**Surgical robot arm cart with monitor trolley**

**Who and why**
- Orthopaedic theatres, where the surgeon guides a saw or drill by hand and needs it held to a planned line.
- A seven-axis torque-sensing arm on a wheeled cabinet, and a separate trolley for the monitor.

**The arm**
- Carries 14 kg at the flange and holds it without pause in a room at 25 °C.
- Shoulder to wrist: at least 700 mm.
- Returns to a point within 0.2 mm.
- Splash and dust protection to IP54. No loose cables outside the arm.
- A mains failure must not drop it.

**Cart and trolley**
- Cart, arm parked: at most 1,300 long and 800 mm wide. Both units pass a door 2.0 m high.
- Whole set: at most 320 kg.
- Cart stands firm, off its rolling gear, within 20 s.
- Work surface 1.0 to 1.3 m high, set at installation. Someone may lean on its front edge with 300 N.
- Storage for 5 kg of accessories. A snagged lead may pull with 200 N.

**Standards and interfaces**
- IEC 60601-1. Each unit stands a push of 15% of its weight (150 N at most) up to 1.5 m high, a 10° slope in transport and 5° in use.
- Supply: 230 V, 2,240 W.
- Tool face: ISO 9409-1-50-7-M6.
- Monitor: VESA 100, 6.5 kg, 596 × 352 mm.
- Arm controller, bought: 19-inch, 482.6 mm over its ears, 500 deep, 190 high, 23 kg.

**Volume, cost, maker**
- 120 sets a year.
- Works cost under €70,000 a set. No single tool above €15,000.
- Built by a machining and sheet-metal shop that buys in its castings. Its mill has 400 mm of travel.

## Design

**What the load does to the arm**

I start with 14 kg at arm's length. I choose 420 mm from shoulder to elbow and 400 mm from elbow to wrist, so the wrist reaches 820 mm. The flange lies 126 mm further out. The load alone then puts 14 × 9.81 × 0.946 = 130 N m on the shoulder. The arm's own links add about 80, so A2 must hold 210 N m. The elbow sees 72 from the load and about 95 in all. The wrist sees 17 from the load.

A strain-wave gear gives a ratio of 160 in one flat stage, free of backlash and with a hole through its middle. A planetary gear would need several stages at that ratio, and its backlash would eat into the 0.2 mm. With a gear that passes 70%, the motors give:

- A1 and A2: 2.3 × 160 × 0.7 = 258 N m, rated 250.
- A3 and A4: 1.1 × 160 × 0.7 = 123 N m, rated 120.
- A5: a flat gear of ratio 100 on the same motor, rated 47.
- A6 and A7: 0.3 × 160 × 0.7 = 34 N m, rated 28.

Four gear sizes and three motors serve seven joints, which helps the cost. The spring-applied brake at A2 holds 2.6 × 160 = 416 N m, so a power failure cannot drop the load.

**Seven joints from one pattern**

Each joint is a cartridge built and run in on the bench: torque sensor, crossed-roller bearing, gear, motor, brake, encoders and drive board. A faulty joint is changed as a unit. The sensor is turned from 7075, and four milled windows leave the spokes that bend with the torque. Housings are turned 6061. Motor shafts are C45 with ground seats.

The cores run through a stainless tube with an 11.7 mm bore on each axis, so nothing hangs outside. The tube turns with the output and carries a 20-bit ring back to the board. One step at the flange is 2π × 946 / 2²⁰ = 0.006 mm, so the gears' hysteresis and friction will decide repeatability, not resolution.

A6 breaks the pattern. A full cartridge is about 74 mm deep from the seam, and the wrist has only about 50 mm between seam and skin. I move the motor 127.5 mm up the forearm and drive the gear with a toothed belt. The motor slides 0.6 mm each way in slots to tension it.

The six links and the arm base are sand-cast A356, with 4.5 mm walls in the links. Milling them from solid would turn most of each block into chips, and dies would break the tool limit. Sand patterns suit 120 a year. They ask for draft, and for machining stock on every seat. Six of the seven drive boards are reached through nylon covers, printed because six shapes would mean six moulds. The first lies in the arm's base. Foam gaskets under the covers and lip seals at the seams are there for IP54.

**Keeping the cart on the floor**

The arm stands 253 mm ahead of the cabinet's centre. The nose is about 290 mm in front of its axis, which leaves some 530 mm of reach beyond the cabinet. In the middle it would leave about 275.

Locked casters would still let the cart shift, because each wheel trails its stem by 25 mm. I use three powered feet. Three stand on any floor without rocking, where four would need levelling. The soles travel 146 mm at 10 mm/s, so the cart stands in 15 s. The price is a triangle with slanting sides. I estimate 380 N m of righting moment, against 210 from the loaded arm and 320 at its peak. The 21 kg transformer lies forward, where the feet are wide apart.

The arm bolts to a 19 mm steel plate on the welded frame, and the deck only fits round it. The frame is 38.1 mm square tube with 2 mm walls on a 15.88 mm floor plate, which takes the casters' M16 threads directly.

Injection moulds for shells this size are out of reach at the tool limit. I form them from ABS to a 3 mm wall, trim and paint them. The shells and panels of the two sides pull off ball studs for service, once the push handle and drape hook are off. The front, top and rear shells and the bumper are screwed through printed blocks bonded inside.

**A trolley that has to stand a push**

The push in the standard grows with weight, so ballast buys nothing against it. Stance does. At 1.5 m, 15% needs 225 mm from the centre to the tipping line. I set the casters 550 mm apart across and 560 from front to back. A base wider than the 596 mm monitor would be safer still, but people would trip over its legs. A 3.8 kg steel block under the column helps on slopes.

The base is an A356 sand casting, solid at the caster stems. The caster stems are further apart both ways than the mill's travel, so each gets its own set-up. Column and sleeve are aluminium extrusions, screwed together at one of three heights.

Leaning decides the tray bracket. 300 N acts 351 mm out, and with the tray's own weight that makes 115 N m. At the upper screw line, 65 mm of net width and 8 mm of thickness give 693 mm³, so the stress is 166 MPa. IEC 60601-1 asks for a tensile strength of at least 2.5 times that. S235 has 360 MPa, which is only 2.2 times. S355 has 470, which is 2.8. In 6.35 mm plate the stress would be 261 MPa, and even S355 would stand at 1.8.

**Power and wiring**

Mains passes a breaker, an isolation transformer and a backup supply. The controller takes 1,700 W, the 24 V side 480 and the trolley 60, which makes 2,240 W. Four 48 V pairs, fused at 15 A, feed the arm. Stop buttons sit on the deck, the rear panel and the trolley.

**Order of building**

Cartridges come first, then the arm from its base outward. The frame is welded, and takes casters, the small units, the feet, the two heavy supplies and the controller. The top shell goes on before the arm, and the other shells after it. The controller slides out to the rear once the rear shell is off.

**Check against the brief**

- Payload: met on torque at every joint with the load's centre at the flange. If it lies more than about 60 mm beyond, 14 kg takes the wrist past its rated 28 N m. Holding without pause is met on estimate and must be tested: I expect 87 °C at the A2 brake plug. A boss and a gap pad already carry the bridge's heat into the brake housing, and a plug rated for 85 °C would still fall 2 short, so it needs one rated for 105, which the model doesn't name yet.
- Reach: met by the arm's length, 820 mm. With 14 kg over an edge of the feet's triangle, the controller's limit keeps the flange within about 0.68 m, short of the 700 mm. That stays open: the feet must stand wider, or the buyer be asked whether less reach will do there.
- Repeatability and IP54: to be tested.
- No loose cables, and no drop on a mains failure: met.
- Cart size: met, 1,142 × 686 mm over the wing knob, bumper, drape hook and handle. Folded back over the deck, the arm's elbow is 1,693 mm high.
- Trolley height: met, 1,642 mm at the top setting.
- Mass: met on estimate. The budget is 246 kg and a tally of pieces comes to about 281. The first set must be weighed.
- Standing in 20 s: met, 15 s.
- Work surface: met, at 1,098, 1,138 or 1,178 mm. The lean is met too, with 166 MPa in the tray bracket and a factor of 2.8. It acts 71 mm ahead of the front wheels, which makes 21 N m against 78 from the trolley's weight.
- Storage: met, in a bin of 420 × 200 mm. At its front edge 5 kg make 10.4 N m, or 24 MPa in its bracket.
- Snagged lead: met on strength, with 251 MPa in the worst-loaded piece, the S355 cable cleat. It holds only the lead's coil and nobody's weight, so it is enough that it stays under its yield strength of 355. Missed on stability with the casters locked: 200 N pulling level at the hook, 1.13 m up at the top setting, makes 226 N m, and I estimate that about 76 tips the trolley: its 31 kg weigh 304 N, and with the wheels locked trailing inward the tipping line lies only 0.25 m off. A clamp anchors the lead to the base, 0.22 m up, once the column's height is set. There 200 N makes 44 N m, so a lead that is wholly paid out doesn't tip the trolley. The clamp's grip is to be tested. While turns still hang behind the column, the need stays missed. Hook and cleat must both let the coil slip off well before 76 / 1.13 = 67 N, whichever way the lead is pulled, since at the cleat, 0.5 m up, 200 N would still make 100 N m. Their shape has to be found by trial.
- Push on the parked cart: met. About the axles of blocked wheels, 62.5 mm up, 150 N at 1.5 m makes 216 N m, against 2,109 N × 0.236 m = 498.
- Push in use: not shown yet, and it hangs on a limit in the controller. With the full load at full reach over the triangle's edge, only 170 N m would be left, or 113 N at 1.5 m. So the controller must hold the arm's moment over an edge to 150 N m, which leaves 230, or 153 N. That is only 2% over the 150, on an estimate, so the load on each foot must be weighed, and the limit lowered if less is left. The price is reach: with 14 kg, the flange stays within about 0.68 m of the shoulder there.
- Push on the trolley: not shown yet. With the wheels trailing inward and free, (280 − 25) / 1,500 is 17% front to back, and sideways (275 − 25) / 1,500 is 16.7%. Casters 460 mm apart would stop at about 14%. The bin's 5 kg, lying 150 mm off the middle, shifts the centre of mass of the 36 kg by 21 mm. That leaves 229 mm, or 15.3%, where casters 520 mm apart would miss at 14.3%. It is only 4 mm more than the 225 needed, so the push must be tested with the bin's 5 kg at one end, and casters with less trail fitted if it fails. Locked with the wheels trailing inward, the trolley stands no more, as the tipping line is the same. It must be moved by its work surface, not by the monitor. The legs are 589 mm across and stay within the monitor's width. The wheels can swing out about 70 mm beyond it on each side, where a foot may catch them: smaller casters or guards have yet to be drawn.
- Slopes: the parked cart meets 10°, since its centre of mass would have to be 1.3 m up to tip. I estimate 15° for the trolley and 7° for the cart in use with its arm loaded. Both are to be tested.
- Interfaces: met, with seven M6 threads on a 50 mm circle and VESA 100 holes.
- Supply: not shown, since the 2,240 W leave out the losses of transformer and backup supply. The draw at the inlet must be worked out, and the feet barred from running with the arm if it is over. Leakage currents have yet to be measured to IEC 60601-1.
- Cost: not costed, and every piece must be priced against the €70,000. Sand castings, formed shells, printed covers and shared motors serve it, and the first three are also meant to keep within the tool limit, but the casting patterns and forming tools have yet to be quoted.

I have yet to draw a hook and a cleat that let the coil go, and the model doesn't have them. They hold up the trolley's release. The controller's limit on the arm's moment has yet to be set and tested, and holds up the cart's.

design.py (build123d, millimetres) builds the pieces and their assembly, and ends with product, the parts list, where each made piece names the folder of its shop programs. Part 1 of 5:

FILE: design.py
"""Surgical robot arm cart: a seven-axis torque-sensing arm on a wheeled cabinet, and its monitor trolley."""

import math
from collections import defaultdict
from dataclasses import dataclass, replace
from functools import cache

from build123d import *


# ============================================================ standard sizes and common features

UP, DOWN = (0, 0, 1), (0, 0, -1)
PLUS_X, MINUS_X, PLUS_Y, MINUS_Y = (1, 0, 0), (-1, 0, 0), (0, 1, 0), (0, -1, 0)
FAR = 2000
LEAD_IN, EDGE_BREAK = 0.5, 0.3
FIT = 0.02  # on the radius, off the shaft
CAST_FIT = 0.045  # the same in the milled bores of castings
PIN_FIT = 0.02  # a dowel's hole is reamed this much under where it is pressed, and over where it slides
JIG_FIT = 0.1  # the same where a drill jig places the pin or its hole: at the diamond pin and in the tool flange
JIG_POSITION = 0.08  # of a clocking pin's hole from a jig
BOND = 0.03  # on the radius, for adhesive
PITCH = {2: 0.4, 2.5: 0.45, 3: 0.5, 4: 0.7, 5: 0.8, 6: 1, 8: 1.25, 10: 1.5, 12: 1.75, 16: 2}
CLEARANCE = {2: 2.4, 2.5: 2.9, 3: 3.4, 4: 4.5, 5: 5.5, 6: 6.6, 8: 9, 10: 11}
CAP_HEAD = {2: 3.8, 2.5: 4.5, 3: 5.5, 4: 7, 5: 8.5, 6: 10, 8: 13, 10: 16}  # ISO 4762
CAP_KEY = {2: 1.5, 2.5: 2, 3: 2.5, 4: 3, 5: 4, 6: 5, 8: 6, 10: 8}
SUNK_HEAD = 2.24  # ISO 10642, times the thread
DRILL_POINT = 0.3  # 118 degrees, times the diameter


@dataclass(frozen=True)
class Bore:
    """A hole from its mouth. A tapped one has its thread's size as d and its thread's length as tap."""

    at: tuple
    along: tuple
    d: float
    depth: float
    tap: float = 0
    blind: bool = False
    counterbore: tuple = ()
    countersink: float = 0
    reamed: bool = False

    pitch = property(lambda bore: PITCH[bore.d])

    @property
    def drill(self):
        return round(self.d - PITCH[self.d] + 0.001, 2 if self.d < 3 else 1) if self.tap else self.d

    @property
    def first_drill(self):
        return round(self.d - 0.2, 1) if self.reamed else round(self.drill, 2)

    def cutter(self):
        r, end = self.d / 2, self.depth + (0 if self.blind else 0.01)
        steps = [(r, -0.01)]
        if self.counterbore:
            wide, deep = self.counterbore
            steps = [(wide / 2, -0.01), (wide / 2, deep), (r, deep)]
            if self.countersink:
                head = self.countersink / 2
                steps[1:] = [(wide / 2, deep - DRILL_POINT * (wide - 2 * head)), (head, deep), (r, deep + head - r)]
        elif self.countersink:
            steps = [(self.countersink / 2 + 0.01, -0.01), (r, self.countersink / 2 - r)]
        if self.blind and self.tap:
            steps += [(r, self.tap), (self.drill / 2, self.tap)]
            r = self.drill / 2
        tip = end + DRILL_POINT * self.drill * self.blind
        return facing(self.at, self.along) * spun([(0, -0.01), *steps, (r, end), (0, tip)])


def tapped(at, along, size, length):
    """A blind thread, drilled two pitches deeper."""
    return Bore(at, along, size, length + 2 * PITCH[size], tap=length, blind=True)


def tapped_through(at, along, size, depth):
    return Bore(at, along, size, depth, tap=depth)


def clear(at, along, size, depth, sunk=0):
    """A clearance hole, counterbored for a cap screw if sunk is given."""
    return Bore(at, along, CLEARANCE[size], depth, counterbore=(CAP_HEAD[size] + 0.5, sunk) if sunk else ())


def drill(bores):
    add([bore.cutter() for bore in bores], mode=Mode.SUBTRACT)


def threads(bores):
    return [
        {"male": False, "d": b.d, "pitch": PITCH[b.d], "from": b.at, "to": tuple(Vector(b.at) + Vector(b.along) * b.tap)}
        for b in bores
        if b.tap
    ]


def facing(at, way):
    """A place whose z axis points that way."""
    return Plane(origin=at, z_dir=way).location


def polar(r, angle, z=0):
    return (r * math.cos(math.radians(angle)), r * math.sin(math.radians(angle)), z)


def circle_of(r, count, z=0, start=0):
    return [polar(r, start + 360 * k / count, z) for k in range(count)]


def corners_of(x, y, z=0, centre=(0, 0)):
    return [(centre[0] + i * x, centre[1] + j * y, z) for i in (-1, 1) for j in (-1, 1)]


def spun(profile):
    """The solid of a closed (r, z) profile about Z."""
    return Solid.revolve(Face(Wire.make_polygon([(r, 0, z) for r, z in profile])), 360, Axis.Z)


def ring(inner, outer, z0, z1):
    return spun([(inner, z0), (outer, z0), (outer, z1), (inner, z1)])


def rod(at, way, d, length):
    return Solid.make_cylinder(d / 2, length, Plane(origin=at, z_dir=way))


def block(x=(-FAR, FAR), y=(-FAR, FAR), z=(-FAR, FAR)):
    return Solid.make_box(*(abs(b - a) for a, b in (x, y, z)), Plane(origin=(min(x), min(y), min(z))))


def chamfered(profile, size=LEAD_IN):
    """An anticlockwise (r, z) profile with a lead-in on each square outside corner."""
    points, out = [Vector(*p) for p in profile], []
    for before, p, after in zip(points[-1:] + points, points, points[1:] + points):
        a, b = p - before, after - p
        cut = min(size, 0.3 * a.length, 0.3 * b.length)
        square = a.normalized().cross(b.normalized()).Z > 0.9 and p.X > 0
        out += [p - a.normalized() * cut, p + b.normalized() * cut] if square else [p]
    return [(round(p.X, 3), round(p.Y, 3)) for p in out]


def turn(profile, mode=Mode.ADD):
    """Sketches an (r, z) profile and revolves it in the part being built."""
    with BuildSketch(Plane.XZ) as section:
        Polygon(*profile, align=None)
    revolve(section.sketch, Axis.Z, mode=mode)


def outline(corners, inset=0, shrink=0):
    """An anticlockwise polygon of (x, y, radius) corners. Its sides move in by inset (one for all, or one for the
    side after each corner), and its radii follow by shrink."""
    count = len(corners)
    insets = inset if isinstance(inset, list) else [inset] * count
    points = [Vector(*c[:2]) for c in corners]
    ways = [(points[(k + 1) % count] - points[k]).normalized() for k in range(count)]
    turns = []
    for k, (p, corner) in enumerate(zip(points, corners)):
        a, b = ways[k - 1], ways[k]
        sine = a.cross(b).Z
        p = p + (b * insets[k - 1] - a * insets[k]) / sine
        half = abs(math.atan2(sine, a.dot(b))) / 2
        radius = max(corner[2] - math.copysign(1, sine) * shrink, 0.5) if corner[2] else 0
        leg, bulge = radius * math.tan(half), radius / math.cos(half) - radius
        turns.append((p - a * leg, p + (b - a).normalized() * bulge, p + b * leg))
    edges = []
    for arc, following, corner in zip(turns, turns[1:] + turns, corners):
        edges += [Edge.make_three_point_arc(*arc)] if corner[2] else []
        edges.append(Edge.make_line(arc[2], following[0]))
    return Wire(edges)


def prism(corners, z0, z1, inset=0):
    return Solid.extrude(Pos(0, 0, z0) * Face(outline(corners, inset, inset)), (0, 0, z1 - z0))


def plate(corners, thickness, mode=Mode.ADD):
    """Sketches an outline and extrudes it in the part being built."""
    with BuildSketch() as shape:
        add(Face(outline(corners)))
    extrude(shape.sketch, thickness, dir=UP, mode=mode)


def break_edges(sheet, thickness):
    """Chamfers the cut edges along both faces of the flat or bent sheet being built, or at both ends of a sawn length."""
    normals = defaultdict(list)
    for face in sheet.faces():
        for edge in face.edges():
            normals[edge].append(face.normal_at(edge @ 0.5))
    square = [edge for edge, pair in normals.items() if abs(pair[0].dot(pair[-1])) < 0.1]
    chamfer([edge for edge in square if abs(edge.length - thickness) > 0.001], EDGE_BREAK)


def oblong(length, width, radius, x=0, y=0):
    return [(x + i * length / 2, y + j * width / 2, radius) for i, j in ((-1, -1), (1, -1), (1, 1), (-1, 1))]


def both_sides(half):
    """An outline from its right half, listed from the bottom up."""
    return [*half, *[(-x, y, r) for x, y, r in half[::-1] if x]]


def teardrop(head, tail, length):
    """Corners of the outline round a circle at the origin and a smaller one that far below it."""
    lean = math.asin((head - tail) / length)
    return both_sides(
        [
            (tail * math.tan(math.pi / 4 - lean / 2), -length - tail, tail - 1),
            (head * math.tan(math.pi / 4 + lean / 2), head, head - 1)
        ]
    )


def faired(rows, steps=3):
    """Rows on the cubic B-spline that the given rows control; the first and last are kept."""
    ahead = lambda a, b: [2 * u - v for u, v in zip(a, b)]
    net = [ahead(rows[0], rows[1]), *rows, ahead(rows[-1], rows[-2])]
    out = []
    for k in range(len(rows) - 1):
        for t in (i / steps for i in range(steps)):
            weights = ((1 - t) ** 3, 3 * t**3 - 6 * t**2 + 4, -3 * t**3 + 3 * t**2 + 3 * t + 1, t**3)
            out.append([sum(w * v for w, v in zip(weights, column)) / 6 for column in zip(*net[k : k + 4])])
    return [*out, list(rows[-1])]


@cache
def make_cap_screw(size, length):
    r, head, tip = size / 2, CAP_HEAD[size] / 2, min(0.12 * size, 0.6)
    with BuildPart() as screw:
        turn([(0, -length), (r - tip, -length), (r, tip - length), (r, 0), (head, 0), (head, size), (0, size)])
        with BuildSketch(Plane.XY.offset(size)):
            RegularPolygon(CAP_KEY[size] / 2, 6, major_radius=False)
        extrude(amount=-0.55 * size, mode=Mode.SUBTRACT)
    return screw.part


@cache
def make_sunk_screw(size, length):
    r, head = size / 2, SUNK_HEAD * size / 2
    with BuildPart() as screw:
        turn([(0, -length), (0.8 * r, -length), (r, 0.2 * r - length), (r, r - head), (head, 0), (0, 0)])
        with BuildSketch():
            RegularPolygon((size + 1) / 4, 6, major_radius=False)
        extrude(amount=-0.44 * size, mode=Mode.SUBTRACT)
    return screw.part


@cache
def make_dowel(d, length):
    with BuildPart() as dowel:
        turn(chamfered([(0, 0), (d / 2, 0), (d / 2, length), (0, length)], d / 10))
    return dowel.part


@cache
def make_ring(inner, outer, z0, z1):
    with BuildPart() as part:
        turn(chamfered([(inner, z0), (outer, z0), (outer, z1), (inner, z1)], 0.3))
    return part.part


# ============================================================ the arm's skeleton and skin

ARM_AT = (-253, 0, 845)  # middle of the base's underside
STEPS = (157.5, 202.5, 204.5, 215.5, 184.5, 215.5, 81)  # base face to A1 seam, and on from axis to axis
FLANGE_Z = 45
POSE = (-11, 43, 0, 68.5, 0, 57, 0)  # A1 to A7, from the upright arm
TRAVEL = (170, 120, 170, 120, 170, 120, 175)  # each way
SPEED = (85, 85, 100, 75, 130, 135, 135)  # degrees a second
SEAM = 0.5  # each link stands back this far from the middle of a seam
LINK_WALL = 4.5
STOCK = 2.5  # on cast faces that are machined; the patterns add more on the seams

# A link lies about its cross axis Y, on the +Y side, with its neck toward -Z. Its sections fan from the neck's
# seam round to the cross seam. Each row: throat y, z; back y, z; half width; fullness of the back (2: an ellipse).
ELBOW_ROWS = [
    (-8, -88, 106, -72, 63, 2),
    (5, -79, 117, -18, 68, 2),
    (10, -72, 107, 38, 68, 2),
    (7, -68, 72, 68, 68, 2),
    (3, -68, 32, 68, 68, 2),
    (-2, -68, -2, 68, 68, 2),
]
SHOULDER_ROWS = [
    (5, -86, 125, -20, 75, 2),
    (10, -79, 116, 42, 75, 2),
    (7, -75, 80, 75, 75, 2),
    (3, -75, 36, 75, 75, 2),
    (-2, -75, -2, 75, 75, 2),
]
LINK_ROWS = {
    1: [
        (-85, -204.5, 85, -204.5, 85, 2),
        (-85, -184, 86, -182, 85, 2),
        (-58, -158, 93, -156, 76, 2),
        (-26, -130, 104, -120, 68, 2),
        (-6, -100, 117, -74, 69, 2),
        *SHOULDER_ROWS,
    ],
    2: [
        (-68, -206.5, 68, -206.5, 68, 2),
        (-68, -174, 69, -180, 68, 2),
        (-61, -134, 78, -152, 66, 2),
        (-50, -102, 95, -116, 64, 2),
        (-16, -94, 113, -76, 68, 2),
        *SHOULDER_ROWS,
    ],
    3: [
        (-68, -217.5, 68, -217.5, 68, 2),
        (-69, -184, 68, -186, 68, 2),
        (-60, -152, 74, -158, 66, 2),
        (-30, -120, 89, -120, 61, 2),
        *ELBOW_ROWS,
    ],
    4: [
        (-63, -186.5, 63, -186.5, 63, 2),
        (-64, -160, 64, -164, 63, 2),
        (-60, -126, 73, -140, 60, 2),
        (-46, -94, 89, -110, 56, 2),
        *ELBOW_ROWS,
    ],
    5: [
        (-63, -217.5, 63, -217.5, 63, 2),
        (-65, -186, 63, -186, 64, 2),
        (-58, -152, 96, -168, 63, 2.6),
        (-38, -116, 102, -128, 56, 3),
        (-4, -90, 102, -92, 48, 3.2),
        (34, -82, 103, -66, 44, 3.2),
        (56, -68, 105, -34, 46, 3),
        (63, -58, 106, 6, 51, 2.8),
        (63, -54, 101, 40, 52, 2.4),
        (60, -52, 80, 53, 52, 2),
        (56, -52, 65, 52, 52, 2),
        (52, -52, 52, 52, 52, 2),
    ],
}
WRIST_SEAM_Y = 54
WRIST_R = 52
WRIST_PROFILE = [(52, 83), (58, 52), (66, 8), (63, -30), (45, -66), (0, -85)]  # r, z of the egg-shaped link 6
PARTING_LEAN = 0.03  # draft away from the parting at x = 0


def link_section(throat, back, half_width, fullness):
    middle, reach, points = (throat + back) / 2, (back - throat) / 2, []
    for k in range(13):
        along, across = math.cos(math.pi * k / 12), math.sin(math.pi * k / 12)
        power = fullness if along < 0 else 2
        swell = (abs(along) ** power + abs(across) ** power) ** (-1 / power)
        points.append(middle - reach * along * swell * (1 - PARTING_LEAN * across) + Vector(half_width * across * swell, 0, 0))
    tangents = [(Vector(way * half_width, 0, 0) + reach * PARTING_LEAN) * math.pi / 12 for way in (1, -1)]
    halves = [
        (points, tangents), ([Vector(-p.X, p.Y, p.Z) for p in points[::-1]], [Vector(t.X, -t.Y, -t.Z) for t in tangents[::-1]])
    ]
    return Wire([Edge.make_spline(*half, parameters=list(range(13)), scale=False) for half in halves])


@cache
def link_skin(number, wall=0):
    """A link's outer body, or with a wall the room inside it."""
    if number == 6:
        return wrist_skin(wall)
    rows = faired(LINK_ROWS[number])
    sections = []
    for k, row in enumerate(rows):
        before, after = rows[max(k - 1, 0)], rows[min(k + 1, len(rows) - 1)]
        ends = []
        for i, side in ((0, 1), (2, -1)):
            inward = Vector(0, after[i + 1] - before[i + 1], before[i] - after[i]) * side
            if k in (0, len(rows) - 1):
                inward = Vector(0, row[2] - row[0], row[3] - row[1]) * side
            ends.append(Vector(0, row[i], row[i + 1]) + inward.normalized() * wall)
        sections.append(link_section(*ends, row[4] - wall, row[5]))
    return Solid.make_loft(sections)


def wrist_skin(wall):
    tangents = [Vector(0.17, 0, -1), Vector(-1, 0, 0)]
    curve = Edge.make_spline([Vector(r, 0, z) for r, z in WRIST_PROFILE], tangents)
    points = [curve @ (k / 12) + Vector(PLUS_Y).cross(curve % (k / 12)) * wall for k in range(13)]
    top = Vector(0, 0, points[0].Z)
    half = Wire([Edge.make_spline(points, tangents), Edge.make_line(points[-1], top), Edge.make_line(top, points[0])])
    egg = Solid.revolve(Face(half), 360, Axis.Z).rotate(Axis.Z, 90)
    return egg if wall else egg.fuse(rod((0, 0, 0), PLUS_Y, 2 * WRIST_R, 70)) & block(y=(-FAR, WRIST_SEAM_Y - SEAM + STOCK))


def axis_frames():
    """The base's frame, then each link's at its own axis, as posed."""
    frames = [Pos(ARM_AT) * Rot(0, 0, 180)]
    for k, (step, angle) in enumerate(zip(STEPS, POSE)):
        frames.append(frames[-1] * Pos(0, 0, step) * (Rot(0, angle, 0) if k % 2 else Rot(0, 0, angle)))
    return frames


AXES = axis_frames()
LINK_AT = {
    1: AXES[1] * Pos(0, 0, STEPS[1]) * Rot(0, 0, 180),
    2: AXES[2] * Rot(0, 180, 0),
    3: AXES[3] * Pos(0, 0, STEPS[3]),
    4: AXES[4] * Rot(180, 0, 0),
    5: AXES[5] * Pos(0, 0, STEPS[5]) * Rot(0, 0, 180),
    6: AXES[6] * Rot(0, 0, 180),
}


# ============================================================ drive cartridges

# A cartridge lies about Z, its output toward +Z, with z = 0 in the middle of the links' seam.
TUBE_STOCK_R, TUBE_WALL, TUBE_R = 6.35, 0.5, 6.3  # cable tube as drawn, and as ground; it clears the motor shaft
SHAFT_BORE_R, SHAFT_R, SHAFT_COLLAR_R, ROTOR_SEAT_R, CAM_SEAT_R = 6.75, 8.5, 10, 12, 8
PRESS = 0.015  # on the radius of ground seats
STEADY_R, STEADY_W = (7.5, 10.5), 4  # bearing 6702, at the cable tube's far end
SHIM = 0.15  # triples the friction under the cup, which would slip at 0.8 of the peak torque without it
FLAT = 0.5  # depth of the two flats on each seat that carries torque
BALL_R, BALL_W, BALL_LIP_R = 13, 5, 11.5  # bearing 6803
JOURNAL_R, BALL_SEAT_R = SHAFT_R + 0.004, BALL_R - 0.008  # m5 and N7
GROUND_SEATS = (JOURNAL_R, CAM_SEAT_R + PRESS, SHAFT_COLLAR_R + PRESS)
PIN, PIN_ANGLE = (3, 8), 90  # clocks a cartridge in its link, and the next link on the cartridge
ROLLER_W = 8  # section of the slim crossed-roller bearings
# A graded shim makes up each bearing's width on the bench, so that the nose of any link or flange nips the inner ring.
ROLLER_SHIM, ROLLER_NIP = 0.3, 0.03
HOUSING_FLANGE, SPIGOT, CLAMP_T = 4, 2, 3
CLAMP_GAP = 0.2  # so that the clamp ring bears on the bearing
SCREW_COUNT, SCREW_PHASE = 8, 22.5
FLUTE_D, FLUTE_R = 19.05, 71  # pass the mounting screws by the bearing's boss of size 32
POST_R, POST_H, POST_ANGLES = 19, 10, (90, 210, 330)
BRAKE_SCREW, BRAKE_HUB = (3, 10), (23, 7)  # thread and length; the hexagon's flats and length
BOARD_R, BOARD_HOLE_R, BOARD_T, BOARD_SCREW_HOLE = 30, 8, 1.6, 2.7
BOARD_SOCKETS = {
    "supply": (22.75, -3.5), "onward": (-25, -2.7), "motor": (-7.8, -25.7), "brake": (-17, -19.5), "torque": (7.5, 23.8),
    "encoder": (9, 17.8), "far encoder": (-23, 9.9), "winding": (23.5, -10.5), "bus in": (-8, 24), "bus out": (-17, 17.5)
}
SUPPLY_PITCH, SUPPLY_PLUG = 5, 20  # mated, the plug ends inside the board's rim and passes where the board does
CORE_D, CORE_PITCH, SENSOR_LEAD_D = 2, 5.4, 1.2
SPIDER_R, SPIDER_LEG, SPIDER_T, SPIDER_RELIEF = 13, 5, 6.5, (16.6, 1.8)  # the relief clears the board's low parts
GUIDE_R, GUIDE_T, GUIDE_LANES, GUIDE_MOUTH = 8, 2, (3, 1, -1, -3), 1.6
GUIDE_SENSOR = (4.8, 20)  # radius and angle of the torque sensor's lead
GUIDE_H = SPIDER_T + GUIDE_T
ENCODER_R, ENCODER_T, ENCODER_LIP, HEAD_ANGLE, HEAD_SCREW_R = 15, 2.5, 0.5, 150, 20.5
MOTOR_RING_GAP, OUTPUT_RING_GAP = 0.5, 4.5  # behind the brake housing
OUTPUT_RING_SEAT = POST_H + BOARD_T + SPIDER_RELIEF[1] + STEADY_W - OUTPUT_RING_GAP
LEAD_ANGLE, LEAD_HOLE = 270, 5
PHASE_PITCH = 7.8
# The bridge of a size 32 joint gives its heat to the brake housing, through a gap pad on a boss under it
SINK, SINK_AT, SINK_CORNER = (21, 7.5), (-2.5, -19.75), 1
SINK_GAP, SINK_PAD_T = 0.8, 1
SINK_DETOUR = 12  # the leads of brake and thermistor pass round it, this far to each side at the board's rim
SPOKE_ANGLE = 38


@dataclass(frozen=True)
class Size:
    """A joint size. Screw circles are (thread, radius)."""

    name: str
    gear: str
    bearing: str
    ratio: int
    rated: float
    peak: float
    cup_length: float
    cup_r: float
    ring_r: float
    ring_width: float
    ring_screws: tuple
    cup_screws: tuple
    output_screws: tuple
    mount_screws: tuple
    roller_r: float
    windows: tuple
    stator_r: float
    stator_length: float
    rotor_r: float
    motor_torque: float
    brake_length: float
    brake_torque: float
    lead_r: float
    grams: tuple  # gear set, crossed-roller bearing, motor, brake
    ring_count: int = 12
    clamp_count: int = 8
    boss_z: float = 4
    seat_z: float = -12
    shoulder: float = 2  # of the sensor, under the bearing
    roller_section: tuple = (ROLLER_W, ROLLER_W)  # height, width
    brake_screw_r: float = POST_R

    body_r = property(lambda s: s.roller_r + 2 * ROLLER_W)
    race_r = property(lambda s: s.roller_r + s.roller_section[0])
    boss_r = property(lambda s: max(s.body_r, s.race_r + 6.75))
    clamp_r = property(lambda s: math.ceil(s.boss_r))
    flange_r = property(lambda s: s.mount_screws[1] + CAP_HEAD[s.mount_screws[0]] / 2 + 0.25)
    pocket_r = property(lambda s: s.flange_r + 0.25)
    seal_r = property(lambda s: math.ceil(s.pocket_r + 1))
    rim_r = property(lambda s: s.windows[1] + 0.5)
    pilot_r = property(lambda s: s.roller_r - 0.5)
    roller_z = property(lambda s: s.boss_z + s.shoulder)
    nose_z = property(lambda s: s.roller_z + s.roller_section[1])
    front_z = property(lambda s: s.nose_z + SPIGOT)
    free_z = property(lambda s: s.nose_z + CLAMP_T + 1)
    floor_z = property(lambda s: s.boss_z + 6)
    ring_z = property(lambda s: s.boss_z - s.cup_length)
    joint_z = property(lambda s: s.ring_z - 1 - SPIGOT)  # where the motor housing meets the gear housing
    # levels of the motor, from joint_z
    bulkhead = -6.5
    stator_end = property(lambda s: s.bulkhead - 1 - s.stator_length)
    motor_end = property(lambda s: s.stator_end - 1 - SPIGOT)
    brake_end = property(lambda s: s.stator_end - 1 - s.brake_length)
    back = property(lambda s: s.brake_end - BALL_W - 1.5)
    tail = property(lambda s: s.back - MOTOR_RING_GAP - ENCODER_T)
    board = property(lambda s: s.back - POST_H)


SIZE_32 = Size(
    name="32", gear="size 32", bearing="SX011818", ratio=160, rated=250, peak=320, cup_length=44, cup_r=41, ring_r=55,
    ring_width=14, ring_screws=(5, 50), cup_screws=(6, 20), output_screws=(6, 39.5), mount_screws=(5, 66), roller_r=45,
    windows=(26, 33), stator_r=42.5, stator_length=32, rotor_r=26, motor_torque=2.3, brake_length=15, brake_torque=2.6,
    lead_r=27, grams=(890, 400, 640, 410), ring_count=16, clamp_count=16, boss_z=22, shoulder=4, roller_section=(12.5, 13),
    brake_screw_r=34,
)
SIZE_25 = Size(
    name="25", gear="size 25", bearing="CRBS808 V", ratio=160, rated=120, peak=176, cup_length=37, cup_r=31.5, ring_r=42.5,
    ring_width=10, ring_screws=(4, 37.5), cup_screws=(5, 16), output_screws=(5, 35), mount_screws=(4, 60), roller_r=40,
    windows=(22, 29), stator_r=35, stator_length=26, rotor_r=21, motor_torque=1.1, brake_length=12, brake_torque=1.2,
    lead_r=23.5, grams=(420, 130, 350, 220), ring_count=16, clamp_count=12, boss_z=11, shoulder=3,
)
SIZE_25F = replace(
    SIZE_25, name="25F", gear="size 25 flat", bearing="CRBS708 V", ratio=100, rated=47, peak=110, cup_length=17, ring_width=7,
    ring_screws=(3, 38), cup_screws=(4, 14.5), output_screws=(4, 31), mount_screws=(4, 55), roller_r=35, windows=(19, 26),
    grams=(240, 110, 350, 220), ring_count=12, clamp_count=8,
)
SIZE_20 = Size(
    name="20", gear="size 20 flat", bearing="CRBS508 V", ratio=160, rated=28, peak=40, cup_length=14, cup_r=25.5, ring_r=35,
    ring_width=6, ring_screws=(2.5, 31), cup_screws=(3, 10.7), output_screws=(3, 21.7), mount_screws=(3, 44.5), roller_r=25,
    windows=(14, 17.8), stator_r=25, stator_length=16, rotor_r=15.5, motor_torque=0.3, brake_length=10, brake_torque=0.4,
    lead_r=19.5, grams=(130, 85, 110, 90), seat_z=-10,
)
JOINT_SIZE = {1: SIZE_32, 2: SIZE_32, 3: SIZE_25, 4: SIZE_25, 5: SIZE_25F, 6: SIZE_20, 7: SIZE_20}
GEAR_SIZES = (SIZE_32, SIZE_25, SIZE_25F, SIZE_20)
MOTOR_SIZES = (SIZE_32, SIZE_25, SIZE_20)  # the flat gear shares the motor of size 25
RING_SCREW_LENGTH = {5: 16, 4: 12, 3: 8, 2.5: 8}
CUP_SCREW_LENGTH = {6: 16, 5: 12, 4: 12, 3: 10}
MOUNT_SCREW_LENGTH = {5: 12, 4: 12, 3: 10}
OUTPUT_SCREW_LENGTH = {6: 20, 5: 16, 4: 16, 3: 12}


def screw_circle(screws, z):
    return circle_of(screws[1], SCREW_COUNT, z, SCREW_PHASE)


def pin_at(screws, z):
    return polar(screws[1], PIN_ANGLE, z)


def pin_hole(screws, z, way, through=0):
    d = PIN[0] + (PIN_FIT if through else -PIN_FIT)
    return Bore(pin_at(screws, z), way, d, through or PIN[1] / 2 + 1.5, blind=not through, reamed=True)


def pin_seat(at, depth):
    """Through a flange, for a pin that is pressed in."""
    return Bore(at, DOWN, PIN[0] - PIN_FIT, depth, reamed=True)


def pin_socket(at, fit=PIN_FIT):
    """In what is put over that pin."""
    return Bore(at, UP, PIN[0] + fit, PIN[1] / 2 + 1.5, blind=True, reamed=True)


def thread_for(size, engaged):
    return round(engaged + 1.6 * PITCH[size], 1)


def output_seat(s):
    """Where the heads of the screws into the sensor's rim bear."""
    size = s.output_screws[0]
    return s.front_z + OUTPUT_SCREW_LENGTH[size] - {6: 9, 5: 8.5, 4: 7.5, 3: 7}[size]


def sensor_profile(s):
    bore, seat, shoulder, pilot = TUBE_STOCK_R, s.roller_r - 0.005, s.roller_r + 3, CAM_SEAT_R - FIT
    under = s.roller_z - ROLLER_SHIM
    return chamfered([
        (bore, s.boss_z - SPIGOT), (pilot, s.boss_z - SPIGOT), (pilot, s.boss_z), (shoulder, s.boss_z), (shoulder, under),
        (seat, under), (seat, s.nose_z - 0.3), (s.pilot_r - CAST_FIT, s.nose_z - 0.3), (s.pilot_r - CAST_FIT, s.front_z),
        (s.rim_r, s.front_z), (s.rim_r, s.floor_z), (bore, s.floor_z),
    ])


def sensor_bores(s):
    return [
        *[clear(at, DOWN, s.cup_screws[0], s.floor_z - s.boss_z) for at in screw_circle(s.cup_screws, s.floor_z)],
        *[tapped_through(at, DOWN, s.output_screws[0], s.front_z - s.boss_z) for at in screw_circle(s.output_screws, s.front_z)],
        pin_hole(s.output_screws, s.front_z, DOWN),
    ]


def make_torque_sensor(s):
    """Four spokes between the cup's hub and the rim bend with the joint's torque."""
    inner, outer = s.windows
    with BuildPart() as sensor:
        turn(sensor_profile(s))
        with BuildSketch(Plane.XY.offset(s.boss_z)):
            for k in range(4):
                start = 90 * k + SPOKE_ANGLE / 2
                SlotArc(
                    Edge.make_circle((inner + outer) / 2, start_angle=start, end_angle=start + 90 - SPOKE_ANGLE), outer - inner
                )
        extrude(amount=s.floor_z - s.boss_z, dir=UP, mode=Mode.SUBTRACT)
        drill(sensor_bores(s))
    return sensor.part


def gear_housing_profile(s):
    pilot, top, shelf, flange_top = s.body_r - CAST_FIT, s.nose_z - CLAMP_GAP, s.ring_z + s.ring_width, s.seat_z + HOUSING_FLANGE
    seat, room, waist, rear = s.race_r, s.race_r - 3, s.cup_r + 1.5, s.ring_r + 6
    tail = [(rear, s.joint_z), (rear, s.seat_z - 4), (pilot, s.seat_z - 4)] if s.body_r - rear > 2 else [(pilot, s.joint_z)]
    return chamfered([
        (s.ring_r, s.joint_z), *tail, (pilot, s.seat_z), (s.flange_r, s.seat_z), (s.flange_r, flange_top), (s.boss_r, flange_top),
        (s.boss_r, top), (seat, top), (seat, s.roller_z), (room, s.roller_z), (room, s.boss_z - 0.5), (waist, s.boss_z - 0.5),
        (waist, shelf), (s.ring_r, shelf),
    ])


def ring_sunk(s):
    return s.ring_screws[0] + 0.2 if s.ring_width > 6 else 1.8


def ring_screws(s, z):
    return circle_of(s.ring_screws[1], s.ring_count, z)


def clamp_screws(s, z):
    return circle_of(s.race_r + 3.5, s.clamp_count, z, 180 / s.clamp_count if flutes(s) else 0)


def flutes(s):
    return circle_of(FLUTE_R, SCREW_COUNT, 0, SCREW_PHASE) if s.boss_r > s.body_r else []


def cut_flutes(s, z):
    if flutes(s):
        with BuildSketch(Plane.XY.offset(z)) as notches, Locations(flutes(s)):
            Circle(FLUTE_D / 2)
        extrude(notches.sketch, s.free_z - s.seat_z, dir=UP, mode=Mode.SUBTRACT)


def motor_screws(s, z):
    return circle_of(s.ring_r + 3, 4, z, 45)


def gear_housing_bores(s):
    size = s.ring_screws[0]
    engaged = RING_SCREW_LENGTH[size] + ring_sunk(s) - s.ring_width
    return [
        *[clear(at, UP, s.mount_screws[0], HOUSING_FLANGE) for at in screw_circle(s.mount_screws, s.seat_z)],
        *[tapped(at, UP, size, thread_for(size, engaged)) for at in ring_screws(s, s.ring_z + s.ring_width)],
        *[tapped(at, UP, 2.5, thread_for(2.5, 4)) for at in motor_screws(s, s.joint_z)],
        *[tapped(at, DOWN, 3, thread_for(3, 5)) for at in clamp_screws(s, s.nose_z - CLAMP_GAP)],
        pin_hole(s.mount_screws, s.seat_z, UP, HOUSING_FLANGE),
    ]


def make_gear_housing(s):
    with BuildPart() as housing:
        turn(gear_housing_profile(s))
        cut_flutes(s, s.seat_z + HOUSING_FLANGE)
        drill(gear_housing_bores(s))
    return housing.part


def clamp_ring_profile(s):
    return chamfered([(s.race_r - 3, 0), (s.clamp_r, 0), (s.clamp_r, CLAMP_T), (s.race_r - 3, CLAMP_T)], 0.3)


def clamp_ring_bores(s):
    return [Bore(at, DOWN, CLEARANCE[3], CLAMP_T, countersink=3 * SUNK_HEAD) for at in clamp_screws(s, CLAMP_T)]


def make_clamp_ring(s):
    with BuildPart() as clamp:
        turn(clamp_ring_profile(s))
        cut_flutes(s, 0)
        drill(clamp_ring_bores(s))
    return clamp.part


def motor_housing_profile(s):
    wall, rim, spigot, lip = s.stator_r + 5.5 - CAST_FIT, s.ring_r + 5.8, s.ring_r - FIT, s.bulkhead + BALL_W
    return chamfered([
        (s.stator_r, s.motor_end), (wall, s.motor_end), (wall, -HOUSING_FLANGE), (rim, -HOUSING_FLANGE), (rim, 0),
        (spigot, 0), (spigot, SPIGOT), (BALL_LIP_R, SPIGOT), (BALL_LIP_R, lip), (BALL_SEAT_R, lip), (BALL_SEAT_R, s.bulkhead),
        (s.stator_r - 2, s.bulkhead), (s.stator_r - 2, s.bulkhead - 1), (s.stator_r, s.bulkhead - 1),
    ])


def brake_housing_screws(s, z):
    return circle_of(s.stator_r + 2.75, 3, z, 60)


def motor_housing_bores(s):
    return [
        *[clear(at, DOWN, 2.5, HOUSING_FLANGE) for at in motor_screws(s, 0)],
        *[tapped(at, UP, 2.5, thread_for(2.5, 5)) for at in brake_housing_screws(s, s.motor_end)],
    ]


def make_motor_housing(s):
    with BuildPart() as housing:
        turn(motor_housing_profile(s))
        if s is SIZE_20:
            with BuildSketch(), Locations(motor_screws(s, 0)):
                SlotCenterToCenter(2 * BELT_TAKE_UP, CLEARANCE[2.5], rotation=90)
            extrude(amount=-HOUSING_FLANGE, mode=Mode.SUBTRACT)
        drill(motor_housing_bores(s))
    return housing.part


def brake_housing_profile(s):
    inside, spigot, rim, lip = s.stator_r - 2.5, s.stator_r - FIT, s.stator_r + 5.4, s.brake_end - BALL_W - 0.2
    return chamfered([
        (BALL_LIP_R, s.back), (s.stator_r, s.back), (s.stator_r, s.motor_end - CLAMP_T), (rim, s.motor_end - CLAMP_T),
        (rim, s.motor_end), (spigot, s.motor_end), (spigot, s.motor_end + SPIGOT), (inside, s.motor_end + SPIGOT),
        (inside, s.brake_end), (BALL_SEAT_R, s.brake_end), (BALL_SEAT_R, lip), (BALL_LIP_R, lip),
    ])


def head_screws(z, angle=HEAD_ANGLE):
    return [polar(HEAD_SCREW_R, angle + side, z) for side in (-12, 12)]


def brake_screws(s, z):
    return circle_of(s.brake_screw_r, 3, z)


def brake_housing_bores(s):
    wall = s.brake_end - s.back
    return [
        *[tapped_through(polar(POST_R, angle, s.back), UP, 2.5, wall) for angle in POST_ANGLES],
        *[Bore(at, UP, CLEARANCE[BRAKE_SCREW[0]], wall, countersink=BRAKE_SCREW[0] * SUNK_HEAD) for at in brake_screws(s, s.back)],
        *[tapped(at, UP, 2, thread_for(2, 3)) for at in head_screws(s.back)],
        *[clear(at, DOWN, 2.5, CLAMP_T) for at in brake_housing_screws(s, s.motor_end)],
        Bore(polar(s.lead_r, LEAD_ANGLE, s.back), UP, LEAD_HOLE, wall),
    ]


def make_brake_housing(s):
    with BuildPart() as housing:
        turn(brake_housing_profile(s))
        if s is SIZE_32:
            with BuildSketch(Plane.XY.offset(s.back)), Locations(SINK_AT):
                RectangleRounded(*SINK, SINK_CORNER)
            extrude(amount=SINK_GAP - POST_H)
        drill(brake_housing_bores(s))
    return housing.part


def motor_shaft_profile(s, stock=0):
    journal, cam, hub = (r + stock for r in GROUND_SEATS)
    tail, rotor = s.tail, ROTOR_SEAT_R - BOND
    tip, stop = SPIGOT + 1 + min(s.ring_width, 7), ROTOR_SEAT_R + 1
    return chamfered([
        (SHAFT_BORE_R, tail), (journal, tail), (journal, s.brake_end), (hub, s.brake_end), (hub, s.stator_end - 2),
        (rotor, s.stator_end - 2), (rotor, s.bulkhead - 3), (stop, s.bulkhead - 3), (stop, s.bulkhead - 1),
        (SHAFT_COLLAR_R, s.bulkhead - 1), (SHAFT_COLLAR_R, s.bulkhead), (journal, s.bulkhead), (journal, SPIGOT + 1),
        (cam, SPIGOT + 1), (cam, tip), (SHAFT_BORE_R, tip),
    ], 0.3)


def flats(r, z0, z1):
    """What two flats take off a seat of that radius, or add to its hub."""
    return [ring(r - 2 * FLAT, r + 0.1, z0, z1) & block(x=(side * (r - FLAT), side * 2 * r)) for side in (-1, 1)]


def motor_shaft_flats(s):
    """Radius, shoulder and free end of the seats of the wave generator and the brake's hub."""
    return [(CAM_SEAT_R, SPIGOT + 1, SPIGOT + 1 + s.ring_width), (SHAFT_COLLAR_R, s.stator_end - 2, s.brake_end)]


def make_motor_shaft(s):
    with BuildPart() as shaft:
        turn(motor_shaft_profile(s))
        for seat in motor_shaft_flats(s):
            add(flats(*seat), mode=Mode.SUBTRACT)
    return shaft.part


def tube_length(s):
    return s.floor_z - (s.joint_z + s.back - OUTPUT_RING_GAP - OUTPUT_RING_SEAT)


def make_cable_tube(length):
    with BuildPart() as tube:
        with BuildSketch():
            Circle(TUBE_R)
            Circle(TUBE_STOCK_R - TUBE_WALL, mode=Mode.SUBTRACT)
        extrude(amount=-length)
    return tube.part


def make_drive_board():
    with BuildPart() as board:
        with BuildSketch():
            Circle(BOARD_R)
            Circle(BOARD_HOLE_R, mode=Mode.SUBTRACT)
            with Locations([polar(POST_R, angle) for angle in POST_ANGLES]):
                Circle(BOARD_SCREW_HOLE / 2, mode=Mode.SUBTRACT)
            for name, pitch, count in (("onward", (0, CORE_PITCH), 2), ("motor", (PHASE_PITCH, 0), 3)):
                with Locations([Vector(BOARD_SOCKETS[name]) + Vector(pitch) * k for k in range(count)]):
                    Circle(0.8, mode=Mode.SUBTRACT)
        extrude(amount=BOARD_T)
    return board.part


def spider(hub_r):
    """A hub with a leg to each post of the board."""
    with BuildSketch() as shape:
        Circle(hub_r)
        with PolarLocations(POST_R / 2, 3, POST_ANGLES[0]):
            SlotCenterToCenter(POST_R, SPIDER_LEG)
        fillet([v for v in shape.vertices() if abs(Vector(v).length - hub_r) < 0.01 and abs(v.Y) > 0.01], SPIDER_LEG / 2)
    return shape.sketch


def spider_bores(depth):
    return [clear(polar(POST_R, angle), UP, 2.5, depth) for angle in POST_ANGLES]


SPIDER_STEPS = [SPIDER_RELIEF, (STEADY_R[1] - 0.008, SPIDER_RELIEF[1] + STEADY_W), (STEADY_R[1] - 0.8, SPIDER_T)]  # r, depth


def make_tube_carrier():
    """Stands on the board's posts, and holds the ball bearing of the output encoder's ring."""
    (relief, under), (seat, floor), (lip, top) = SPIDER_STEPS
    with BuildPart() as carrier:
        extrude(spider(SPIDER_R), SPIDER_T, dir=UP)
        turn(
            [
                (0, 0), (relief, 0), (relief, under), (seat + 0.3, under), (seat, under + 0.3), (seat, floor), (lip, floor),
                (lip, top), (0, top)
            ],
            Mode.SUBTRACT
        )
        drill(spider_bores(SPIDER_T))
    return carrier.part


def make_cable_guide():
    """Grips the cores over the tube, so that the joint's twist doesn't reach their solder joints and plugs.
    Finished leads snap in from the side."""
    with BuildPart() as guide:
        extrude(spider(GUIDE_R), GUIDE_T, dir=UP)
        with BuildSketch():
            RectangleRounded(2 * CORE_D, len(GUIDE_LANES) * CORE_D, CORE_D / 2)
            Rectangle(GUIDE_MOUTH, GUIDE_R + 1, align=(Align.CENTER, Align.MAX))
            with Locations(polar(GUIDE_SENSOR[0] + GUIDE_R / 2, GUIDE_SENSOR[1])):
                SlotCenterToCenter(GUIDE_R, SENSOR_LEAD_D, rotation=GUIDE_SENSOR[1])
        extrude(amount=GUIDE_T, mode=Mode.SUBTRACT)
        drill(spider_bores(GUIDE_T))
    return guide.part


# ---- output flanges

HUB_DEPTH, RADIAL_Z, RADIAL_COUNT, RADIAL_GRIP = 37, 31.5, 6, 8.5  # hubs of A3 and A5, from the seam
# The ground shoulders of their radial screws carry torque and tilt in shear, 50 MPa at most; the cones take up the play.
FITTED_D, FITTED_SHOULDER, FITTED_THREAD, FITTED_LENGTH = 6, 13, 5, 22
A1_DROP = 49  # the A1 cartridge sits this far under its seam
FOOT_PILOT_R, FOOT_SCREWS, BASE_BORE_R = 66, (5, 75.5), 80.5
TURNTABLE_PIN = polar(FOOT_SCREWS[1], SCREW_PHASE, A1_DROP + SEAM)
HEAD_R, HEAD_BORE_R, HEAD_SEAT_Z, HEAD_SCREWS = 52, 46, 24, (3, 41.5)
TOOL_FACE = dict(rim=63, recess=31.5, circle=50, height=7)  # ISO 9409-1-50-7-M6
SOCKET_R, SOCKET_LENGTH, SOCKET_Z = 10, 17, FLANGE_Z - 8  # its collar leaves the standard's 6 of the recess free
HEAD_RECESS = 12


def flange_profile(s, outside):
    """Seats and pilots on the sensor; its nose clamps the bearing's inner ring."""
    nose, bore, floor = s.roller_r + 3.5, s.rim_r - 3, s.front_z
    return chamfered(
        [
            (bore, floor), (s.pilot_r, floor), (s.pilot_r, s.nose_z), (nose, s.nose_z), (nose, s.free_z), *outside,
            (bore, outside[-1][1])
        ]
    )


def output_bores(s, top):
    depth = top - s.front_z
    screws = [clear(at, DOWN, s.output_screws[0], depth, top - output_seat(s)) for at in screw_circle(s.output_screws, top)]
    return screws + [pin_hole(s.output_screws, top, DOWN, depth)]


def hub_profile(s):
    return flange_profile(s, [(s.body_r + 1 - CAST_FIT, s.free_z), (s.body_r + 1 - CAST_FIT, HUB_DEPTH)])


def radial_ways():
    return [(angle, polar(-1, angle)) for angle in range(0, 360, 360 // RADIAL_COUNT)]


def radial_bores(s):
    rim, deep, bores = s.body_r + 1, FITTED_SHOULDER - RADIAL_GRIP + 1, []
    thread = thread_for(FITTED_THREAD, FITTED_LENGTH - RADIAL_GRIP - deep)
    for angle, way in radial_ways():
        bores.append(Bore(polar(rim, angle, RADIAL_Z), way, FITTED_D, deep, blind=True, reamed=True))
        bores.append(tapped(polar(rim - deep, angle, RADIAL_Z), way, FITTED_THREAD, thread))
    return bores


def make_output_hub(s):
    with BuildPart() as hub:
        turn(hub_profile(s))
        drill(output_bores(s, HUB_DEPTH) + radial_bores(s))
    return hub.part


def turntable_profile():
    s, rim, pilot, face = SIZE_32, BASE_BORE_R - 0.5, FOOT_PILOT_R - CAST_FIT, A1_DROP + SEAM
    return flange_profile(s, [(rim, s.free_z), (rim, face), (pilot, face), (pilot, output_seat(s))])


def turntable_bores():
    s, face = SIZE_32, A1_DROP + SEAM
    rim = [clear(at, DOWN, 5, face - s.free_z) for at in circle_of(FOOT_SCREWS[1], SCREW_COUNT, face)]
    return [*output_bores(s, output_seat(s)), *rim, pin_seat(TURNTABLE_PIN, face - s.free_z)]


def make_turntable():
    with BuildPart() as flange:
        turn(turntable_profile())
        drill(turntable_bores())
    return flange.part


def wrist_flange_profile():
    return flange_profile(SIZE_20, [(HEAD_BORE_R - FIT, SIZE_20.free_z), (HEAD_BORE_R - FIT, HEAD_SEAT_Z)])


def wrist_flange_bores():
    depth = HEAD_SEAT_Z - SIZE_20.free_z
    rim = [tapped_through(at, DOWN, 3, depth) for at in screw_circle(HEAD_SCREWS, HEAD_SEAT_Z)]
    return [*output_bores(SIZE_20, HEAD_SEAT_Z), *rim, pin_seat(pin_at(HEAD_SCREWS, HEAD_SEAT_Z), depth)]


def make_wrist_flange():
    with BuildPart() as flange:
        turn(wrist_flange_profile())
        drill(wrist_flange_bores())
    return flange.part


def tool_flange_profile():
    rim, recess, neck = TOOL_FACE["rim"] / 2, TOOL_FACE["recess"] / 2, FLANGE_Z - TOOL_FACE["height"]
    return chamfered([
        (HEAD_BORE_R, SEAM), (HEAD_R, SEAM), (HEAD_R, 27), (HEAD_R - 3, 31), (rim + 4, neck), (rim, neck), (rim, FLANGE_Z),
        (recess, FLANGE_Z),
        (recess, SOCKET_Z), (SOCKET_R, SOCKET_Z), (SOCKET_R, HEAD_SEAT_Z), (HEAD_BORE_R, HEAD_SEAT_Z),
    ])


def tool_flange_bores():
    neck = FLANGE_Z - TOOL_FACE["height"]
    wall = neck - HEAD_SEAT_Z
    pin, *screws = circle_of(TOOL_FACE["circle"] / 2, 8, FLANGE_Z)
    return [
        Bore(pin, DOWN, 6, 8, blind=True, reamed=True),
        *[tapped(at, DOWN, 6, 10) for at in screws],
        *[Bore(at, DOWN, CLEARANCE[3], wall, counterbore=(HEAD_RECESS, wall - 4.5)) for at in screw_circle(HEAD_SCREWS, neck)],
        pin_socket(pin_at(HEAD_SCREWS, HEAD_SEAT_Z), JIG_FIT),
    ]


def make_tool_flange():
    with BuildPart() as flange:
        turn(tool_flange_profile())
        drill(tool_flange_bores())
    return flange.part


# ---- the belt stage of A6; levels from the gear housing's rear face

BELT_CENTRES, BELT_WIDTH, PULLEY_R, PULLEY_W = 127.5, 6, 13, 8.5  # HTD 3M, 28 teeth, 339 long
BELT_TAKE_UP = 0.6  # the motor slides this far each way in its slots
CARRIER_END = SPIGOT - 2 * BALL_W - 2
PULLEY_Z = CARRIER_END - 2
WRIST_HEAD_ANGLE = 90
WRIST_RING_Z, WRIST_RING_SEAT = PULLEY_Z - PULLEY_W - 1, 4  # this tube is short and needs no bearing
WRIST_TUBE = SIZE_20.floor_z - (SIZE_20.joint_z + WRIST_RING_Z - WRIST_RING_SEAT)


def input_carrier_profile():
    rim, spigot, boss = SIZE_20.ring_r + 5.8, SIZE_20.ring_r - FIT, BALL_R + 2.2
    return chamfered([
        (BALL_SEAT_R, CARRIER_END), (boss, CARRIER_END), (boss, -HOUSING_FLANGE), (rim, -HOUSING_FLANGE), (rim, 0), (spigot, 0),
        (spigot, SPIGOT),
        (BALL_SEAT_R, SPIGOT), (BALL_SEAT_R, SPIGOT - BALL_W), (BALL_LIP_R, SPIGOT - BALL_W), (BALL_LIP_R, CARRIER_END + BALL_W),
        (BALL_SEAT_R, CARRIER_END + BALL_W),
    ])


def input_carrier_bores():
    return [
        *[clear(at, UP, 2.5, HOUSING_FLANGE) for at in motor_screws(SIZE_20, -HOUSING_FLANGE)],
        *[tapped_through(at, UP, 2, HOUSING_FLANGE + SPIGOT) for at in head_screws(-HOUSING_FLANGE, WRIST_HEAD_ANGLE)],
    ]


def make_input_carrier():
    with BuildPart() as carrier:
        turn(input_carrier_profile())
        drill(input_carrier_bores())
    return carrier.part


def input_shaft_profile(stock=0):
    journal, seat, _ = (r + stock for r in GROUND_SEATS)
    tail, tip = PULLEY_Z - PULLEY_W, SPIGOT + 1 + SIZE_20.ring_width
    return chamfered([
        (SHAFT_BORE_R, tail), (seat, tail), (seat, PULLEY_Z), (SHAFT_COLLAR_R, PULLEY_Z), (SHAFT_COLLAR_R, CARRIER_END),
        (journal, CARRIER_END), (journal, SPIGOT + 1), (seat, SPIGOT + 1), (seat, tip), (SHAFT_BORE_R, tip),
    ], 0.3)


INPUT_SHAFT_FLATS = [(CAM_SEAT_R, SPIGOT + 1, SPIGOT + 1 + SIZE_20.ring_width), (CAM_SEAT_R, PULLEY_Z, PULLEY_Z - PULLEY_W)]

def make_input_shaft():
    with BuildPart() as shaft:
        turn(input_shaft_profile())
        for seat in INPUT_SHAFT_FLATS:
            add(flats(*seat), mode=Mode.SUBTRACT)
    return shaft.part


# ---- bought parts of the cartridges


SEAL_DEPTH = 2.5


def make_lip_seal(r):
    """Sits on a step in the mouth of a link; its lip runs on the face of the next."""
    rim, lip = r + 0.25, SEAM + 0.4  # both squeezed by a tenth
    with BuildPart() as seal:
        turn(
            [
                (r - 2.3, -SEAL_DEPTH), (r - 0.1, -SEAL_DEPTH), (rim, 0.5 - SEAL_DEPTH), (rim, -SEAM), (r - 0.8, -SEAM),
                (r - 0.3, lip), (r - 1.1, lip), (r - 2.3, -1.2)
            ]
        )
    return seal.part


def make_fitted_screw():
    head, shoulder, r = SUNK_HEAD * FITTED_THREAD / 2, (FITTED_D - PIN_FIT) / 2, FITTED_THREAD / 2
    with BuildPart() as screw:
        turn(
            [
                (0, -FITTED_LENGTH), (r - LEAD_IN, -FITTED_LENGTH), (r, LEAD_IN - FITTED_LENGTH), (r, -FITTED_SHOULDER),
                (shoulder, 0.3 - FITTED_SHOULDER), (shoulder, shoulder - head), (head, 0), (0, 0)
            ]
        )
        with BuildSketch():
            RegularPolygon(1.5, 6, major_radius=False)
        extrude(amount=-2.5, mode=Mode.SUBTRACT)
    return screw.part


def make_encoder_ring(seat_r, seat, hub_r, lip_r):
    """A magnetic track on a steel hub, which is pressed on up to its lip and can be drawn off."""
    bore, end = seat_r - 0.01, -seat - ENCODER_LIP
    with BuildPart() as encoder:
        turn(
            chamfered(
                [
                    (lip_r, end), (hub_r, end), (hub_r, -ENCODER_T), (ENCODER_R, -ENCODER_T), (ENCODER_R, 0), (bore, 0),
                    (bore, -seat), (lip_r, -seat)
                ],
                0.3
            )
        )
    return encoder.part


def make_pulley():
    """One flange each, on opposite sides: they guide the belt, and it slips on."""
    rim = PULLEY_R + 2
    with BuildPart() as pulley:
        turn([(CAM_SEAT_R, 0), (rim, 0), (rim, 1), (PULLEY_R, 1), (PULLEY_R, PULLEY_W), (CAM_SEAT_R, PULLEY_W)])
        chamfer(pulley.edges().filter_by(GeomType.CIRCLE).sort_by(SortBy.RADIUS)[:2], 0.3)
        add(flats(CAM_SEAT_R, 0.5, PULLEY_W - 0.5))
    return pulley.part


def make_belt():
    with BuildPart() as belt:
        with BuildSketch():
            SlotCenterToCenter(BELT_CENTRES, 2 * PULLEY_R + 2.6, rotation=90)
            SlotCenterToCenter(BELT_CENTRES, 2 * PULLEY_R, rotation=90, mode=Mode.SUBTRACT)
        extrude(amount=BELT_WIDTH / 2, both=True)
    return belt.part


def cup_boss(s):
    return CUP_SCREW_LENGTH[s.cup_screws[0]] - (s.floor_z - s.boss_z) + 0.5


def flexspline_bores(s):
    return [tapped_through(at, DOWN, s.cup_screws[0], cup_boss(s) - SHIM) for at in screw_circle(s.cup_screws, s.boss_z - SHIM)]


def make_flexspline(s):
    boss, under, face, skin = s.windows[0], s.boss_z - cup_boss(s), s.boss_z - SHIM, 0.6
    with BuildPart() as cup:
        turn([
            (CAM_SEAT_R, under), (boss, under), (boss, s.boss_z - 1 - skin), (s.cup_r - skin, s.boss_z - 1 - skin),
            (s.cup_r - skin, s.ring_z),
            (s.cup_r, s.ring_z), (s.cup_r, s.boss_z - 1), (boss, s.boss_z - 1), (boss, face), (CAM_SEAT_R + 0.4, face),
            (CAM_SEAT_R, face - 0.4),
        ])
        drill(flexspline_bores(s))
    return cup.part


def make_friction_shim(s):
    with BuildPart() as shim:
        add(ring(CAM_SEAT_R + 0.2, s.windows[0] - 0.2, s.boss_z - SHIM, s.boss_z))
        drill(clear(at, DOWN, s.cup_screws[0], SHIM) for at in screw_circle(s.cup_screws, s.boss_z))
    return shim.part


def make_wave_generator(s):
    """The oval cam with its thin-race bearing."""
    r = s.cup_r - 0.7
    with BuildPart() as cam:
        with BuildSketch():
            Ellipse(r, r * (1 - 4 / s.ratio))
            Circle(CAM_SEAT_R, mode=Mode.SUBTRACT)
            with PolarLocations(0.55 * r, 4, 45):
                Circle(0.1 * r, mode=Mode.SUBTRACT)
        extrude(amount=s.ring_width)
        add(ring(0.8 * r, 0.92 * r, s.ring_width - 1, s.ring_width), mode=Mode.SUBTRACT)
        add(flats(CAM_SEAT_R, 0.5, s.ring_width))
    return cam.part


def make_stator(s):
    """Twelve wound teeth in a ring of laminations."""
    with BuildPart() as stator:
        add(make_ring(s.rotor_r + 0.5, s.stator_r - BOND, s.stator_end, s.bulkhead - 1))
        with BuildSketch(Plane.XY.offset(s.stator_end)), PolarLocations(s.rotor_r, 12, 15):
            Rectangle(s.stator_r - s.rotor_r - 3, 1.5, align=(Align.MIN, Align.CENTER))
        extrude(amount=s.stator_length, mode=Mode.SUBTRACT)
    return stator.part


def make_rotor(s):
    """Ten magnets on a steel hub."""
    with BuildPart() as rotor:
        add(make_ring(ROTOR_SEAT_R, s.rotor_r, s.stator_end + 2, s.bulkhead - 3))
        with BuildSketch(Plane.XY.offset(s.stator_end)), PolarLocations(s.rotor_r, 10):
            Rectangle(4, 1.2)
        extrude(amount=s.stator_length, mode=Mode.SUBTRACT)
    return rotor.part


def make_cable_bush(hole, length):
    r = hole / 2
    with BuildPart() as bush:
        turn(chamfered([(r - 0.5, -0.6), (r + 0.8, -0.6), (r + 0.8, 0), (r + 0.04, 0), (r + 0.04, length), (r - 0.5, length)]))
    return bush.part


def make_circular_spline(s):
    with BuildPart() as spline:
        turn(
            chamfered(
                [(s.cup_r + 0.1, 0), (s.ring_r - 0.01, 0), (s.ring_r - 0.01, s.ring_width), (s.cup_r + 0.1, s.ring_width)], 0.4
            )
        )
        drill(clear(at, UP, s.ring_screws[0], s.ring_width, ring_sunk(s)) for at in ring_screws(s, 0))
    return spline.part


def brake_bores(s):
    return [tapped(at, UP, BRAKE_SCREW[0], 4.3) for at in brake_screws(s, s.brake_end)]


def make_brake_magnet(s):
    """Coil, springs, armature and pressure plate; the disc runs in the slot. Its rim pilots in the brake housing."""
    outer, top, slot = s.stator_r - 2.5 - FIT, s.stator_end - 1, s.lead_r - 2.5
    with BuildPart() as brake:
        turn(
            [
                (14, s.brake_end), (outer - 0.5, s.brake_end), (outer, s.brake_end + 0.5), (outer, top), (14, top),
                (14, top - 1.3), (slot, top - 1.3), (slot, top - 3.7), (14, top - 3.7)
            ]
        )
        with BuildSketch(Plane.XY.offset(s.brake_end)), Locations(polar(s.lead_r + 8, LEAD_ANGLE)):
            SlotCenterToCenter(16, 4.6, rotation=LEAD_ANGLE)
        extrude(amount=s.brake_length, mode=Mode.SUBTRACT)
        drill(brake_bores(s))
    return brake.part


def make_brake_hub(s):
    (across, length), top = BRAKE_HUB, s.stator_end - 2
    with BuildPart() as hub:
        with BuildSketch(Plane.XY.offset(top)):
            RegularPolygon(across / 2, 6, major_radius=False)
        extrude(amount=-length)
        add(make_ring(SHAFT_COLLAR_R, 13, top - length, top), mode=Mode.INTERSECT)
        add(flats(SHAFT_COLLAR_R, top - length + 0.5, top - 0.5))
    return hub.part


def make_brake_disc(s):
    """Slides on the hub, so that both of its faces grip."""
    with BuildPart() as disc:
        with BuildSketch(Plane.XY.offset(s.stator_end - 2.5)):
            Circle(s.lead_r - 3)
            RegularPolygon(BRAKE_HUB[0] / 2 + 0.04, 6, major_radius=False, mode=Mode.SUBTRACT)
        extrude(amount=-2)
    return disc.part


BOARD_POST = (2.5, 4.5, POST_H, 5)  # thread, flats, height, stud


def standoff_threads(size, _, height, stud):
    return [
        {"male": True, "d": size, "pitch": PITCH[size], "from": (0, 0, 0), "to": (0, 0, stud)},
        {"male": False, "d": size, "pitch": PITCH[size], "from": (0, 0, -height), "to": (0, 0, 3 * size - height)},
    ]


def make_standoff(size, across, height, stud):
    with BuildPart() as post:
        with BuildSketch():
            RegularPolygon(across / 2, 6, major_radius=False)
        extrude(amount=-height)
        add(rod((0, 0, 0), UP, size, stud))
        drill([Bore((0, 0, -height), UP, size, 3 * size)])
    return post.part


def make_thermal_pad():
    with BuildPart() as pad:
        with BuildSketch():
            RectangleRounded(*SINK, SINK_CORNER)
        extrude(amount=-SINK_PAD_T)
    return pad.part


def make_encoder_head(height):
    with BuildPart() as head:
        add(block((ENCODER_R + 0.5, 23), (-7, 7), (-3, 0)))
        add(block((ENCODER_R + 0.5, 23), (-2, 2), (-height, 0)))
        drill(clear(at, UP, 2, 3) for at in head_screws(-3, 0))
    return head.part


def make_media_socket():
    with BuildPart() as socket:
        turn([(0, -SOCKET_LENGTH), (SOCKET_R, -SOCKET_LENGTH), (SOCKET_R, 0), (15, 0), (15, 1.5), (7, 1.5), (7, -6), (0, -6)])
    return socket.part


# ============================================================ link castings and their covers

DECK, GASKET, GASKET_SQUEEZE, COVER_LIP = 7, 0.8, 0.4, 2.5  # under the covers
# Levels over the deck at which the skin's outline is taken. Where the skin runs out flat, a cover has a rim that
# comes down round its gasket, or its edge is cut back, so that it ends in no feather edge
RIMMED, RIM_LEVEL, CUT_BACK_LEVEL = (1, 2, 3, 4), 3.5, GASKET + 0.9
GASKET_LEVEL = dict.fromkeys(RIMMED, RIM_LEVEL + 0.7) | {5: GASKET, 6: CUT_BACK_LEVEL}
# A pad on the deck of link 5, under the belt, carries the wrist across the link's flat neck.
# Its horns reach round the bore of A6, past the second pair of the cartridge's screws
NECK_PAD, NECK_PAD_H, NECK_PAD_ROOM = both_sides([(38, -69, 6), (38, -36, 20), (45, -6, 1)]), 7, 0.6
PRINT_LENGTH = 30  # core prints
BASE_R, BASE_SHOULDER, BASE_NECK_R = 108, (102, 133), 85  # inside the pedestal cover
BASE_BOLT_R, BASE_MOUTH_R = 95, 83  # four M10 and two pins
BASE_RIMS = [(BASE_MOUTH_R, 0), (BASE_R, 0), BASE_SHOULDER, (BASE_NECK_R, STEPS[0] - SEAM)]  # r, z of its broken edges
PEDESTAL_R, PEDESTAL_FOOT_Z, PEDESTAL_T, PEDESTAL_BEND, PEDESTAL_SCREW_R = (123, 106), 8, 1.9, 5, 94
